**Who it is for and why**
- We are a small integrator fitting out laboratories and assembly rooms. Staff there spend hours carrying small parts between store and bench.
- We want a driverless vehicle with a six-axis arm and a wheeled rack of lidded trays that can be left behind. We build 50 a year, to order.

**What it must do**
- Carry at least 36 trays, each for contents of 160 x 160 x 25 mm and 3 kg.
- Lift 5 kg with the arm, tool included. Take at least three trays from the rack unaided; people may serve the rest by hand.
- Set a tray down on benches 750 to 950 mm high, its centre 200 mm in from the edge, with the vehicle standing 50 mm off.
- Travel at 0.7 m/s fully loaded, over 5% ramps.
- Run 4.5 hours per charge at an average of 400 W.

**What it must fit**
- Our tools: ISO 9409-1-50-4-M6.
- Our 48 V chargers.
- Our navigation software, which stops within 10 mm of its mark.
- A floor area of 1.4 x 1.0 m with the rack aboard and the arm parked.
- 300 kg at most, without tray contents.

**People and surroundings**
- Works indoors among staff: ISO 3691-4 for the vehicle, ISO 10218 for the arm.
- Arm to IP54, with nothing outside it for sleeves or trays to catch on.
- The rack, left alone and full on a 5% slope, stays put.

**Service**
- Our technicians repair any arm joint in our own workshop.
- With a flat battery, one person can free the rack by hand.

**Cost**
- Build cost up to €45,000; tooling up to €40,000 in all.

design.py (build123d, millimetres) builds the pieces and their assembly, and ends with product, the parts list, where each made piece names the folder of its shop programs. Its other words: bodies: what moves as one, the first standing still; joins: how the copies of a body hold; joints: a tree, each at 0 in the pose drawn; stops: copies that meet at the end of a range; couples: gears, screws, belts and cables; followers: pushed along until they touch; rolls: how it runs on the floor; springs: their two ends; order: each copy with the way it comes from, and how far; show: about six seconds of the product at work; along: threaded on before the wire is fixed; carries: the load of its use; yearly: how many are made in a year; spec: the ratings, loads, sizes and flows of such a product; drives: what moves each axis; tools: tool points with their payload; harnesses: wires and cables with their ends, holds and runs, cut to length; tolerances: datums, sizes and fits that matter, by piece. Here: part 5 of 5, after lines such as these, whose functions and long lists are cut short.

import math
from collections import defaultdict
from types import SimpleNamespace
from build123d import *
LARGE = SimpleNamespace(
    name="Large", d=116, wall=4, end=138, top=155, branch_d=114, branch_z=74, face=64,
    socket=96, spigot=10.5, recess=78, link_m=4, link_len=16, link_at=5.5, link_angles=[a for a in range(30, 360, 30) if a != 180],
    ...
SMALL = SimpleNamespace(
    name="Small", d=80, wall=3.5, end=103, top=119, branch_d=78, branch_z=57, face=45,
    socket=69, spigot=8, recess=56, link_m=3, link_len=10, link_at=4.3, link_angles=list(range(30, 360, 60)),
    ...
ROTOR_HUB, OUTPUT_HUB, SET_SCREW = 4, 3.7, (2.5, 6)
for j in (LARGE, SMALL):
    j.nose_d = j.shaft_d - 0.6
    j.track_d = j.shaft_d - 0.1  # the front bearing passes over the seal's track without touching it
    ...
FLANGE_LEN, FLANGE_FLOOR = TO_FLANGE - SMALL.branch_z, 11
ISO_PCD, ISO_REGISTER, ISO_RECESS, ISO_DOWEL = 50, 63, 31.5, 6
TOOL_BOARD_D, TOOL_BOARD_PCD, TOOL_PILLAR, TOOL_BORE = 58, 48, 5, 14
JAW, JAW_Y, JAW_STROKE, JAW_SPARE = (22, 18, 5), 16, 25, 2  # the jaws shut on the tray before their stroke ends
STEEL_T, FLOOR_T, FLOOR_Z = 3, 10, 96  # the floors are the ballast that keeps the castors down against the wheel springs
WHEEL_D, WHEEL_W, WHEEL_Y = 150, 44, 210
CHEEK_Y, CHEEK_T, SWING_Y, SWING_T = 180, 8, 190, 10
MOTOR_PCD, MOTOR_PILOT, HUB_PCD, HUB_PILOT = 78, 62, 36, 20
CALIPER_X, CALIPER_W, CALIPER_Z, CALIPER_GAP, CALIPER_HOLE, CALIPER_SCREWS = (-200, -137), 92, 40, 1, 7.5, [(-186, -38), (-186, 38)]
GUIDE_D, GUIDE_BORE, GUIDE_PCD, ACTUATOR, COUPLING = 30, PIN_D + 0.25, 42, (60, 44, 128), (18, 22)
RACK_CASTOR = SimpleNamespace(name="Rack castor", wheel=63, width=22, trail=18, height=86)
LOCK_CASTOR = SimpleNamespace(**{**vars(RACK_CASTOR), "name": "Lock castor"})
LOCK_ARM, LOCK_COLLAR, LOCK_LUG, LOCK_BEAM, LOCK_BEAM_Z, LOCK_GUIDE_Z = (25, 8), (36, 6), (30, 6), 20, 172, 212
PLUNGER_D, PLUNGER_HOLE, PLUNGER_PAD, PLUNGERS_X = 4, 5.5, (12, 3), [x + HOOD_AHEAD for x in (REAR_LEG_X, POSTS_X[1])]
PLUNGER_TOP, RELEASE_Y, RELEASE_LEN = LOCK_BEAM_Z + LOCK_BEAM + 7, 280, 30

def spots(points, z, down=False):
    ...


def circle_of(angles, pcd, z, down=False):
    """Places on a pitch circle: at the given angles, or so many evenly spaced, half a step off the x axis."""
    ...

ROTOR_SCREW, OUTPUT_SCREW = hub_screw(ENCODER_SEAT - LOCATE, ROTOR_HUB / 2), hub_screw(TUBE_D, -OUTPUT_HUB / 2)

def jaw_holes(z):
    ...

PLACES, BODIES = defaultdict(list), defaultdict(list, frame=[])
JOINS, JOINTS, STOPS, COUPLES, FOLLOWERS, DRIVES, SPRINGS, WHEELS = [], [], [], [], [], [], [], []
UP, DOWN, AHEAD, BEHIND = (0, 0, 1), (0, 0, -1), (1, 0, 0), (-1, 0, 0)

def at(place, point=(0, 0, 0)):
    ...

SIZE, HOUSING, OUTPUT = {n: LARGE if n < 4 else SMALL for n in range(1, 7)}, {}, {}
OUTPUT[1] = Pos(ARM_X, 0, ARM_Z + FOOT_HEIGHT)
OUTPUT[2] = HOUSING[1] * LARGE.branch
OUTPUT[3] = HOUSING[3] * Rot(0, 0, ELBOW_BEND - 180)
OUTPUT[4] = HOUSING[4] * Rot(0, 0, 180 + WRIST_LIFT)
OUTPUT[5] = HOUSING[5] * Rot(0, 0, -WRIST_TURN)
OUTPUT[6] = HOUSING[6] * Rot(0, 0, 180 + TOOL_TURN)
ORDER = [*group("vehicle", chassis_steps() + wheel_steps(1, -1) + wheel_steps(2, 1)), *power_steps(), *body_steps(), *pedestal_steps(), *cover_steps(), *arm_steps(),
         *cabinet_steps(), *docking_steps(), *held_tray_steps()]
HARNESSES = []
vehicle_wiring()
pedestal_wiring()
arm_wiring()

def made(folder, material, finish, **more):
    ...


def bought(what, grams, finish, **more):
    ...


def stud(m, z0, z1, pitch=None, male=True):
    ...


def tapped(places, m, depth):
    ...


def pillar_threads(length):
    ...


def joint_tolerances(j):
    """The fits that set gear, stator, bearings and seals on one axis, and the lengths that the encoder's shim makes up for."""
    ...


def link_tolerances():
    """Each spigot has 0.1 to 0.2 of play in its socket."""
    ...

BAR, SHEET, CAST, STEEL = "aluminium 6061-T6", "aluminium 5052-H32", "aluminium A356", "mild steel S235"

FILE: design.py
LOCKING = "swivel castor 63 mm with hollow M10 stem, 70 kg, spring-applied brake on wheel and swivel, 200 N, lifted by its plunger with 40 N"
WHITE, SILVER, DARK, BLACK, ANODISED = "#eceef0 paint", "#d6d4d8 paint", "#3a3a3c paint", "#222224 paint", "#28282a anodised aluminium"

product = {
    "name": "Mobile cobot with tray rack",
    "yearly": 50,
    "pieces": {
        "Large housing": made("large_housing", CAST, WHITE),
        "Large motor casing": made("large_motor_casing", BAR, "aluminium"),
        "Large rear plate": made("large_rear_plate", BAR, "aluminium"),
        "Large output flange": made("large_output_flange", BAR, "aluminium"),
        "Large rotor shaft": made("large_rotor_shaft", "alloy steel 42CrMo4", "steel"),
        "Large output tube": made("large_output_tube", "stainless steel 420", "stainless steel"),
        "Large cap": made("large_cap", "PA12", "#9a9a9c plastic"),
        "Large cap ring": made("large_cap_ring", "foam", "#e0784a plastic"),
        "Large drive board": made("large_drive_board", "FR4", "green plastic"),
        "Large stator": bought("frameless servo motor 76x18, 48 V 470 W, 1.5 N m, with winding thermistor", 380, "copper"),
        "Large rotor": bought("frameless servo motor 76x18, 48 V 470 W, 1.5 N m, with winding thermistor", 150, "steel"),
        "Large circular spline": bought("strain wave gear set size 25, ratio 100, hollow-shaft version with tapped boss", 195, "steel"),
        "Large wave generator": bought("strain wave gear set size 25, ratio 100, hollow-shaft version with tapped boss", 130, "steel"),

        "Large flexspline": bought("strain wave gear set size 25, ratio 100, hollow-shaft version with tapped boss", 125, "steel", threads=tapped(circle_of(LARGE.out_n, LARGE.out_pcd, LARGE.gear_z, down=True), LARGE.out_m, LARGE.boss_w)),
        "Large output bearing outer ring": bought("crossed roller bearing 25x110x14 with mounting holes, made to order by the gear's maker", 520, "steel"),
        "Large output bearing inner ring": bought("crossed roller bearing 25x110x14 with mounting holes, made to order by the gear's maker", 330, "steel"),
        "Large brake": bought("spring-applied holding brake 48 V 6 W, 2 N m", 200, "blackened steel"),
        "Large brake disc": bought("spring-applied holding brake 48 V 6 W, 2 N m", 35, "steel"),
        "Large brake hub": bought("square drive hub of the 2 N m holding brake, bore 25", 19, "steel"),
        "Large rotor bearing outer ring": {"bought": "BEARING 6805"},
        "Large rotor bearing inner ring": {"bought": "BEARING 6805"},
        "Large wave spring": bought("wave spring washer for bearing 6805", 0.7, "steel"),
        "Large shaft seal": bought("rotary shaft seal 25x32x4", 2, "black rubber", material="rubber NBR"),
        "Large output seal": bought("rotary lip seal 102x110x3", 5, "black rubber", material="rubber NBR"),
        "Large lead bush": bought("silicone cable bush for a 7.5 mm hole", 0.15, "black rubber", material="silicone"),
        "Large pillar": bought("hexagon spacer M3x22 male-female", 4, "brass", threads=pillar_threads(LARGE.pillar)),
        "Small housing": made("small_housing", CAST, WHITE),
        "Small motor casing": made("small_motor_casing", BAR, "aluminium"),
        "Small rear plate": made("small_rear_plate", BAR, "aluminium"),
        "Small output flange": made("small_output_flange", BAR, "aluminium"),
        "Small rotor shaft": made("small_rotor_shaft", "alloy steel 42CrMo4", "steel"),
        "Small output tube": made("small_output_tube", "stainless steel 420", "stainless steel"),
        "Small cap": made("small_cap", "PA12", "#9a9a9c plastic"),
        "Small cap ring": made("small_cap_ring", "foam", "#e0784a plastic"),
        "Small drive board": made("small_drive_board", "FR4", "green plastic"),
        "Small stator": bought("frameless servo motor 45x10, 48 V 100 W, 0.32 N m", 85, "copper"),
        "Small rotor": bought("frameless servo motor 45x10, 48 V 100 W, 0.32 N m", 24, "steel"),
        "Small circular spline": bought("strain wave gear set size 14, ratio 100, hollow-shaft version with tapped boss", 42, "steel"),
        "Small wave generator": bought("strain wave gear set size 14, ratio 100, hollow-shaft version with tapped boss", 28, "steel"),
        "Small flexspline": bought("strain wave gear set size 14, ratio 100, hollow-shaft version with tapped boss", 38, "steel", threads=tapped(circle_of(SMALL.out_n, SMALL.out_pcd, SMALL.gear_z, down=True), SMALL.out_m, SMALL.boss_w)),
        "Small output bearing outer ring": bought("crossed roller bearing 15x74x10 with mounting holes, made to order by the gear's maker", 190, "steel"),
        "Small output bearing inner ring": bought("crossed roller bearing 15x74x10 with mounting holes, made to order by the gear's maker", 85, "steel"),
        "Small brake": bought("spring-applied holding brake 48 V 3 W, 0.4 N m", 65, "blackened steel"),
        "Small brake disc": bought("spring-applied holding brake 48 V 3 W, 0.4 N m", 10, "steel"),
        "Small brake hub": bought("square drive hub of the 0.4 N m holding brake, bore 17", 10, "steel"),
        "Small rotor bearing outer ring": {"bought": "BEARING 6803"},
        "Small rotor bearing inner ring": {"bought": "BEARING 6803"},
        "Small wave spring": bought("wave spring washer for bearing 6803", 0.5, "steel"),
        "Small shaft seal": bought("rotary shaft seal 17x23x3", 1, "black rubber", material="rubber NBR"),
        "Small output seal": bought("rotary lip seal 66x74x3", 3, "black rubber", material="rubber NBR"),
        "Small lead bush": bought("silicone cable bush for a 5.8 mm hole", 0.07, "black rubber", material="silicone"),
        "Small pillar": bought("hexagon spacer M3x20 male-female", 4, "brass", threads=pillar_threads(SMALL.pillar)),
        "Rotor encoder ring": bought("axial magnetic nonius ring 43.5 mm, 32/31 pole pairs of 2 mm, on its hub", 36, "blackened steel", threads=tapped([ROTOR_SCREW], *SET_SCREW)),
        "Encoder shim": bought("shim ring DIN 988 16x22, chosen from 0.1 to 1 thick", 0.7, "steel"),
        "Output encoder ring": bought("axial magnetic nonius ring 28.5 mm, 32/31 pole pairs of 1.28 mm, on its hub", 12, "blackened steel", threads=tapped([OUTPUT_SCREW], *SET_SCREW)),
        "Set screw": {"bought": "ISO4026 M2.5x6"},
        "Tube seal": bought("rotary shaft seal 13x19x3", 0.7, "black rubber", material="rubber NBR"),
        "Thick strain relief": bought("slit silicone strain relief bush for a 5.5 mm bundle", 0.8, "black rubber", material="silicone"),
        "Thin strain relief": bought("slit silicone strain relief bush for a 3 mm bundle", 0.9, "black rubber", material="silicone"),
        "Foot dowel": {"bought": "ISO2338 8x14"},
        "Foot": made("foot", BAR, "anodised aluminium"),
        "Collar": made("collar", BAR, "#a0a0a3 anodised aluminium"),
        "Upper arm tube": made("upper_arm_tube", BAR, WHITE),
        "Elbow": made("elbow", CAST, WHITE),
        "Forearm tube": made("forearm_tube", BAR, WHITE),
        "Tool flange": made("tool_flange", BAR, "anodised aluminium"),
        "Tool board": made("tool_board", "FR4", "green plastic"),
        "Gripper adapter": made("gripper_adapter", BAR, ANODISED),
        "Tool pillar": bought("hexagon spacer M3x5 male-female", 1, "brass", threads=pillar_threads(TOOL_PILLAR)),
        "Dowel": {"bought": "ISO2338 6x12"},
        "Gripper body": bought("electric parallel gripper, servo with encoder and spring-applied holding brake, rack and pinion, 24 V 1 A, 50 mm stroke, side lead off and its outlet plugged", 760, BLACK),
        "Gripper jaw": bought("electric parallel gripper, servo with encoder and spring-applied holding brake, rack and pinion, 24 V 1 A, 50 mm stroke, side lead off and its outlet plugged", 30, "steel", threads=tapped(jaw_holes(-JAW[2]), 4, JAW[2] - 0.2)),
        "Finger bar": made("finger_bar", BAR, "#56565a anodised aluminium"),
        "Finger arch": made("finger_arch", BAR, "#56565a anodised aluminium"),
        "Finger tip": made("finger_tip", BAR, "#56565a anodised aluminium"),
        "Finger corner": made("finger_corner", BAR, "#a0a0a3 anodised aluminium"),
        "Grip pad": {"bought": "FOOT 10x3"},
        "Tray": made("tray", "ABS", "#e2e2e4 plastic"),
        "Tray lid": made("tray_lid", "ABS", "#c9cacd plastic"),
        "Sill": made("sill", STEEL, DARK),
        "Bulkhead": made("bulkhead", STEEL, DARK),
        "Front floor": made("front_floor", STEEL, DARK),
        "Rear floor": made("rear_floor", STEEL, DARK),
        "Drive cheek": made("drive_cheek", STEEL, DARK),
        "Pivot lug": made("pivot_lug", STEEL, DARK),
        "Swing arm": made("swing_arm", STEEL, DARK),
        "Pivot tube": made("pivot_tube", STEEL, DARK),
        "Spring seat": made("spring_seat", STEEL, DARK),
        "Spring peg": made("spring_peg", STEEL, DARK),
        "Wheel spring": made("wheel_spring", "spring steel", "blackened steel"),
        "Deck": made("deck", SHEET, SILVER),
        "Side skirt": made("side_skirt", SHEET, SILVER),
        "Skirt lug": made("skirt_lug", BAR, SILVER),
        "Skirt buffer": {"bought": "FOOT 20x15"},
        "Front skirt": made("front_skirt", "ABS", SILVER),
        "Skirt boss": made("skirt_boss", BAR, "aluminium"),
        "Rear skirt": made("rear_skirt", SHEET, SILVER),
        "Battery hatch": made("battery_hatch", SHEET, SILVER),
        "Top plate": made("top_plate", BAR, "#b4b4b8 anodised aluminium"),
        "Rack hook": made("rack_hook", STEEL, DARK),
        "Top post": made("top_post", BAR, "aluminium"),
        "Pin guide": made("pin_guide", "acetal (POM)", "black plastic"),
        "Docking pin": made("docking_pin", "steel C45", "blackened steel"),
        "Wheel drive": bought("servo gear motor 48 V 400 W with planetary gearbox 20:1, encoder and 1.3 N m brake with latching hand release", 3000, BLACK, threads=tapped(circle_of(4, MOTOR_PCD, 0), 6, 11.5)),
        "Wheel drive output": bought("servo gear motor 48 V 400 W with planetary gearbox 20:1, encoder and 1.3 N m brake with latching hand release", 290, "steel", threads=tapped(circle_of(4, HUB_PCD, WHEEL_Y - SWING_Y), 6, 7.9)),
        "Drive wheel": bought("polyurethane drive wheel 150x44 on an aluminium hub", 950, "#d06a28 plastic"),
        "Caliper": bought("spring-applied floating caliper brake 24 V 10 W, holds 600 N on a 10 mm blade", 1100, BLACK, threads=tapped(spots(CALIPER_SCREWS, FLOOR_Z), 6, 14)),
        "Pivot screw": bought("shoulder screw ISO 7379 12x70 M10", 88, "blackened steel", threads=[stud(10, 0, -16)]),
        "Stop screw": bought("shoulder screw ISO 7379 12x16 M10", 40, "blackened steel", threads=[stud(10, 0, -16)]),
        "Lock nut": {"bought": "ISO4035 M10"},
        "Washer": bought("large washer ISO 7093, 5.3x15x1", 1.2, "zinc steel"),
        "Weld nut": bought("hexagon weld nut DIN 929 M5", 1.7, "steel", material=STEEL, threads=[stud(5, 0, 4, male=False)]),
        "Pivot bush": bought("flanged bronze bush 12x16x12", 11, "bronze"),
        "Base castor head": bought("plate swivel castor 75 mm, 100 kg", 170, "zinc steel"),
        "Base castor fork": bought("plate swivel castor 75 mm, 100 kg", 190, "blackened steel"),
        "Base castor wheel": bought("plate swivel castor 75 mm, 100 kg", 140, "black rubber"),
        "Rack castor head": bought("swivel castor 63 mm with M10 stem, 70 kg", 90, "zinc steel", threads=[stud(10, RACK_CASTOR.height, RACK_CASTOR.height + 15)]),
        "Rack castor fork": bought("swivel castor 63 mm with M10 stem, 70 kg", 150, "blackened steel"),
        "Rack castor wheel": bought("swivel castor 63 mm with M10 stem, 70 kg", 85, "black rubber"),
        "Lock castor head": bought(LOCKING, 100, "zinc steel", threads=[stud(10, LOCK_CASTOR.height, LOCK_CASTOR.height + 15)]),
        "Lock castor fork": bought(LOCKING, 150, "blackened steel"),
        "Lock castor wheel": bought(LOCKING, 85, "black rubber"),
        "Lock castor plunger": bought(LOCKING, 15, "zinc steel", threads=[stud(PLUNGER_D, LOCK_BEAM_Z - 10, PLUNGER_TOP)]),
        "Grommet": bought("rubber grommet for a 40 mm hole", 7, "black rubber", material="rubber EPDM"),
        "Battery": bought("lithium iron phosphate battery 48 V 40 Ah with protection board (BMS) on CAN, thermistor, fuse and two handles", 19000, "#2c4a78 paint"),
        "Scanner": bought("safety laser scanner 24 V 4 W, 270 degrees", 670, "black plastic"),
        "Scanner bracket": made("scanner_bracket", STEEL, DARK),
        "Scanner cowl": made("scanner_cowl", "PA12", "#3a3a3c plastic"),
        "Radar": bought("safety radar sensor 60 GHz, 24 V 4 W, 100 degrees, with two switching outputs", 380, "black plastic"),
        "Safety module": bought("safety input and output module 24 V for the safety controller's bus", 400, "#d8b400 plastic"),
        "Sounder": bought("warning sounder 24 V 1 W, 90 dB", 45, "black plastic"),
        "Main breaker": bought("main switch and circuit breaker 60 V DC 40 A", 300, "#b02820 plastic"),
        "Charging contacts": bought("charging contact block 60 V 20 A", 220, "copper"),
        "Pin actuator": bought("electric linear actuator 24 V 1 A, 200 N, 60 mm stroke, self-locking lead screw, with potentiometer, limit switches and hand-winding hexagon", 620, "aluminium"),
        "Actuator rod": bought("electric linear actuator 24 V 1 A, 200 N, 60 mm stroke, self-locking lead screw, with potentiometer, limit switches and hand-winding hexagon", 120, "steel", threads=[stud(8, 0, 12)]),
        "Rod coupling": bought("floating joint M8, for 1 mm of offset", 40, "zinc steel", threads=[stud(8, 0, 14, male=False), stud(8, COUPLING[1], COUPLING[1] + 12)]),
        "Arm controller": bought("DC robot arm controller 30-60 V, 48 V out, with two-channel stop input", 2100, "zinc steel"),
        "Computer": bought("fanless industrial computer 24 V 30 W with Wi-Fi and CAN", 1300, BLACK),
        "Safety controller": bought("safety controller 24 V with two actuator outputs", 600, "#d8b400 plastic"),
        "Converter": bought("DC-DC converter 48 V to 24 V 150 W", 480, "aluminium"),
        "Wheel driver": bought("two-axis servo driver 48 V 2 x 20 A with brake outputs, 24 V logic supply, two-channel safe torque off and safe speed", 700, BLACK),
        "Contactor": bought("two-pole safety contactor 48 V 50 A, 24 V coil with suppressor, mirror contact and precharge", 420, "black plastic"),
        "Fuse block": bought("fuse block 58 V with time-lag fuses of 20, 15 and 5 A", 250, "black plastic"),
        "Charge diode": bought("ideal diode module 80 V 30 A", 90, "aluminium"),
        "Tie post": made("tie_post", BAR, "aluminium"),
        "Skirt post": made("tie_post", BAR, "aluminium"),
        "Tie bar": made("tie_bar", SHEET, "aluminium"),
        "Tie mount": bought("self-adhesive cable tie mount 19x19", 0.8, "white plastic", material="PA6"),
        "Fan": bought("fan 80x80x25, 24 V 2 W", 85, "black plastic"),
        "Fan guard": bought("finger guard for an 80 mm fan", 18, "zinc steel"),
        "Camera": bought("USB marker camera 5 V 1 W", 90, "black plastic"),
        "Aerial": bought("Wi-Fi puck antenna with M16 stud", 45, "#dcdde0 plastic", threads=[stud(16, 0, -24, 1.5)]),
        "Aerial nut": bought("lock nut M16x1.5", 5, "steel", threads=[stud(16, 0, 4, 1.5, male=False)]),
        "Stop button": bought("emergency stop button 22 mm, two normally closed contacts", 60, "#c0281e plastic", threads=[stud(22, 0, -40, 1.5)]),
        "Flush stop button": bought("latching stop button 22 mm, two normally closed contacts", 50, "#8c8c90 paint", threads=[stud(22, 0, -40, 1.5)]),
        "Key switch": bought("key switch 22 mm, three positions, two normally open contacts", 60, "#8c8c90 paint", threads=[stud(22, 0, -40, 1.5)]),
        "Panel nut": bought("panel nut M22x1.5", 7, "steel", threads=[stud(22, 0, 4, 1.5, male=False)]),
        "Blanking plug": bought("blanking plug 14 mm", 1, "black rubber", material="rubber EPDM"),
        "Clinch nut": {"bought": "CLINCH M5"},
        "Near side frame": made("near_side_frame", BAR, WHITE),
        "Far side frame": made("far_side_frame", BAR, WHITE),
        "Air filter": made("air_filter", "foam", "black rubber"),
        "Ledger": made("ledger", BAR, "aluminium"),
        "Arm plate": made("arm_plate", BAR, ANODISED),
        "Platform cover": made("platform_cover", SHEET, WHITE),
        "Fascia": made("fascia", SHEET, WHITE),
        "Equipment plate": made("equipment_plate", SHEET, "aluminium"),
        "Cabinet hood": made("cabinet_hood", "steel DC01", WHITE),
        "Near side panel": made("near_side_panel", "steel DC01", WHITE),
        "Far side panel": made("far_side_panel", "steel DC01", WHITE),
        "Round port cup": made("round_port_cup", "PA12", "#eceef0 plastic"),
        "Oval port cup": made("oval_port_cup", "PA12", "#eceef0 plastic"),
        "Front post": made("front_post", STEEL, "#dcdee0 paint"),
        "Rear post": made("rear_post", STEEL, "#dcdee0 paint"),
        "Rear leg": made("rear_leg", STEEL, "#dcdee0 paint"),
        "Side rail": made("side_rail", STEEL, "#dcdee0 paint"),
        "Cross rail": made("cross_rail", STEEL, "#dcdee0 paint"),
        "Front rail": made("front_rail", STEEL, "#dcdee0 paint"),
        "Docking plate": made("docking_plate", STEEL, "#dcdee0 paint"),
        "Lock guide": made("lock_guide", STEEL, "#dcdee0 paint"),
        "Lock collar": made("lock_collar", STEEL, "#dcdee0 paint"),
        "Lock bar": made("lock_bar", STEEL, "zinc steel"),
        "Lock arm": made("lock_arm", STEEL, "zinc steel"),
        "Lock lug": made("lock_lug", STEEL, "zinc steel"),
        "Lock beam": made("lock_beam", STEEL, "zinc steel"),
        "Plunger nut": {"bought": "ISO4032 M4"},
        "Release screw": bought("wing screw DIN 316 M8x30", 28, "zinc steel", threads=[stud(8, 0, -RELEASE_LEN)]),
        "Leg plug": made("leg_plug", STEEL, "#dcdee0 paint"),
        "Mullion": made("mullion", BAR, ANODISED),
        "Shelf rail": made("shelf_rail", SHEET, DARK),
        "Tray carrier": made("tray_carrier", SHEET, "aluminium"),
        "Door track": made("door_track", "aluminium 6063-T6", DARK),
        "Door": made("door", "PC", "#505052 clear"),
        "Door stile": made("door_stile", "aluminium 6063-T6", DARK),
        "Door handle": made("door_handle", "aluminium 6063-T6", "aluminium"),
        "End pane": made("end_pane", "PC", "#c4c6c8 plastic"),
        "Castor foot": made("castor_foot", BAR, ANODISED),
        "Lock foot": made("lock_foot", BAR, ANODISED),
        "Hood half": made("hood_half", "ABS", "#1e1e20 plastic"),
        "Door magnet": {"bought": "MAGNET 6x3"},
        "Post cap": bought("ribbed plug for square tube 25x25x2", 4, "#dcdee0 plastic", material="LDPE"),
        "Rivet": {"bought": "RIVET 4x4"},
        "Rack screw": {"bought": "TAPPING 4.8x13"},
        "Port screw": {"bought": "TAPPING 3.5x9.5"},
        "Forming screw": bought("countersunk thread-forming screw for plastics 3x10", 0.65, "stainless steel", threads=[stud(3, -1.9, -10, -1)]),
        "Button screw M3x6": {"bought": "ISO7380 M3x6"},
        "Button screw M4x10": {"bought": "ISO7380 M4x10"},
        "Button screw M4x6": {"bought": "ISO7380 M4x6"},
        "Cap screw M2.5x12": {"bought": "ISO4762 M2.5x12"},
        "Cap screw M3x12": {"bought": "ISO4762 M3x12"},
        "Cap screw M3x16": {"bought": "ISO4762 M3x16"},
        "Cap screw M3x20": {"bought": "ISO4762 M3x20"},
        "Cap screw M4x16": {"bought": "ISO4762 M4x16"},
        "Cap screw M4x30": {"bought": "ISO4762 M4x30"},
        "Cap screw M4x6": {"bought": "ISO4762 M4x6"},
        "Cap screw M4x8": {"bought": "ISO4762 M4x8"},
        "Cap screw M5x16": {"bought": "ISO4762 M5x16"},
        "Cap screw M6x12": {"bought": "ISO4762 M6x12"},
        "Cap screw M6x16": {"bought": "ISO4762 M6x16"},
        "Cap screw M6x20": {"bought": "ISO4762 M6x20"},
        "Cap screw M6x30": {"bought": "ISO4762 M6x30"},
        "Cap screw M8x20": {"bought": "ISO4762 M8x20"},
        "Cap screw M8x25": {"bought": "ISO4762 M8x25"},
        "Cap screw M8x35": {"bought": "ISO4762 M8x35"},
        "Sunk screw M3x10": {"bought": "ISO10642 M3x10"},
        "Sunk screw M3x20": {"bought": "ISO10642 M3x20"},
        "Sunk screw M4x14": {"bought": "ISO10642 M4x14"},
        "Sunk screw M4x16": {"bought": "ISO10642 M4x16"},
        "Sunk screw M4x20": {"bought": "ISO10642 M4x20"},
        "Sunk screw M5x16": {"bought": "ISO10642 M5x16"},
        "Sunk screw M6x16": {"bought": "ISO10642 M6x16"},
        "Sunk screw M6x50": {"bought": "ISO10642 M6x50"},
        "Sunk screw M8x20": {"bought": "ISO10642 M8x20"},
    },
    "bodies": dict(BODIES),
    "joins": JOINS,
    "joints": JOINTS,
    "stops": STOPS,
    "couples": COUPLES,
    "followers": FOLLOWERS,
    "springs": SPRINGS,
    "drives": DRIVES,
    "tools": [{"on": "Tool flange-1", "at": at(OUTPUT[6], (0, 0, -FLANGE_LEN)), "payload_kg": 5}],  # at the flange, so gripper and tray count in it
    # It runs low scanner first, steered by the two wheels' speeds. Only the higher scanners and the radar see its flanks and its other end,
    # so it turns on the spot, and leaves the rack, at a watched creep of 0.3 m/s at its corners
    "rolls": {"along": list(BEHIND), "wheels": WHEELS},
    "carries": [{"on": [f"Tray carrier-{k + 1}" for k in range(len(PLACES["Tray carrier"]))], "newtons": 1240}],  # 3 kg in each tray
    "tolerances": joint_tolerances(LARGE) | joint_tolerances(SMALL) | link_tolerances(),
    "harnesses": HARNESSES,
    "order": ORDER,
    "show": [{"move": {"roll": 300, "J3": -24, "J4": -24}, "seconds": 1.2},
             {"move": {"J1": 160, "J2": 8, "J3": -32, "J6": 20}, "seconds": 1.6},
             {"move": {"J1": -40, "J5": 12, "J6": -60}, "seconds": 1.8},
             {"move": {"J2": 48, "J3": -22, "J4": 26, "J5": 0}, "seconds": 1.2},
             {"move": {"jaw 1": 8}, "seconds": 0.4}],
    "spec": {"grams": 230000, "volts": 48, "watts": 400, "run_hours": 4.5, "mates": [["Tool flange-1", f"PCD {ISO_PCD}"]]},
}
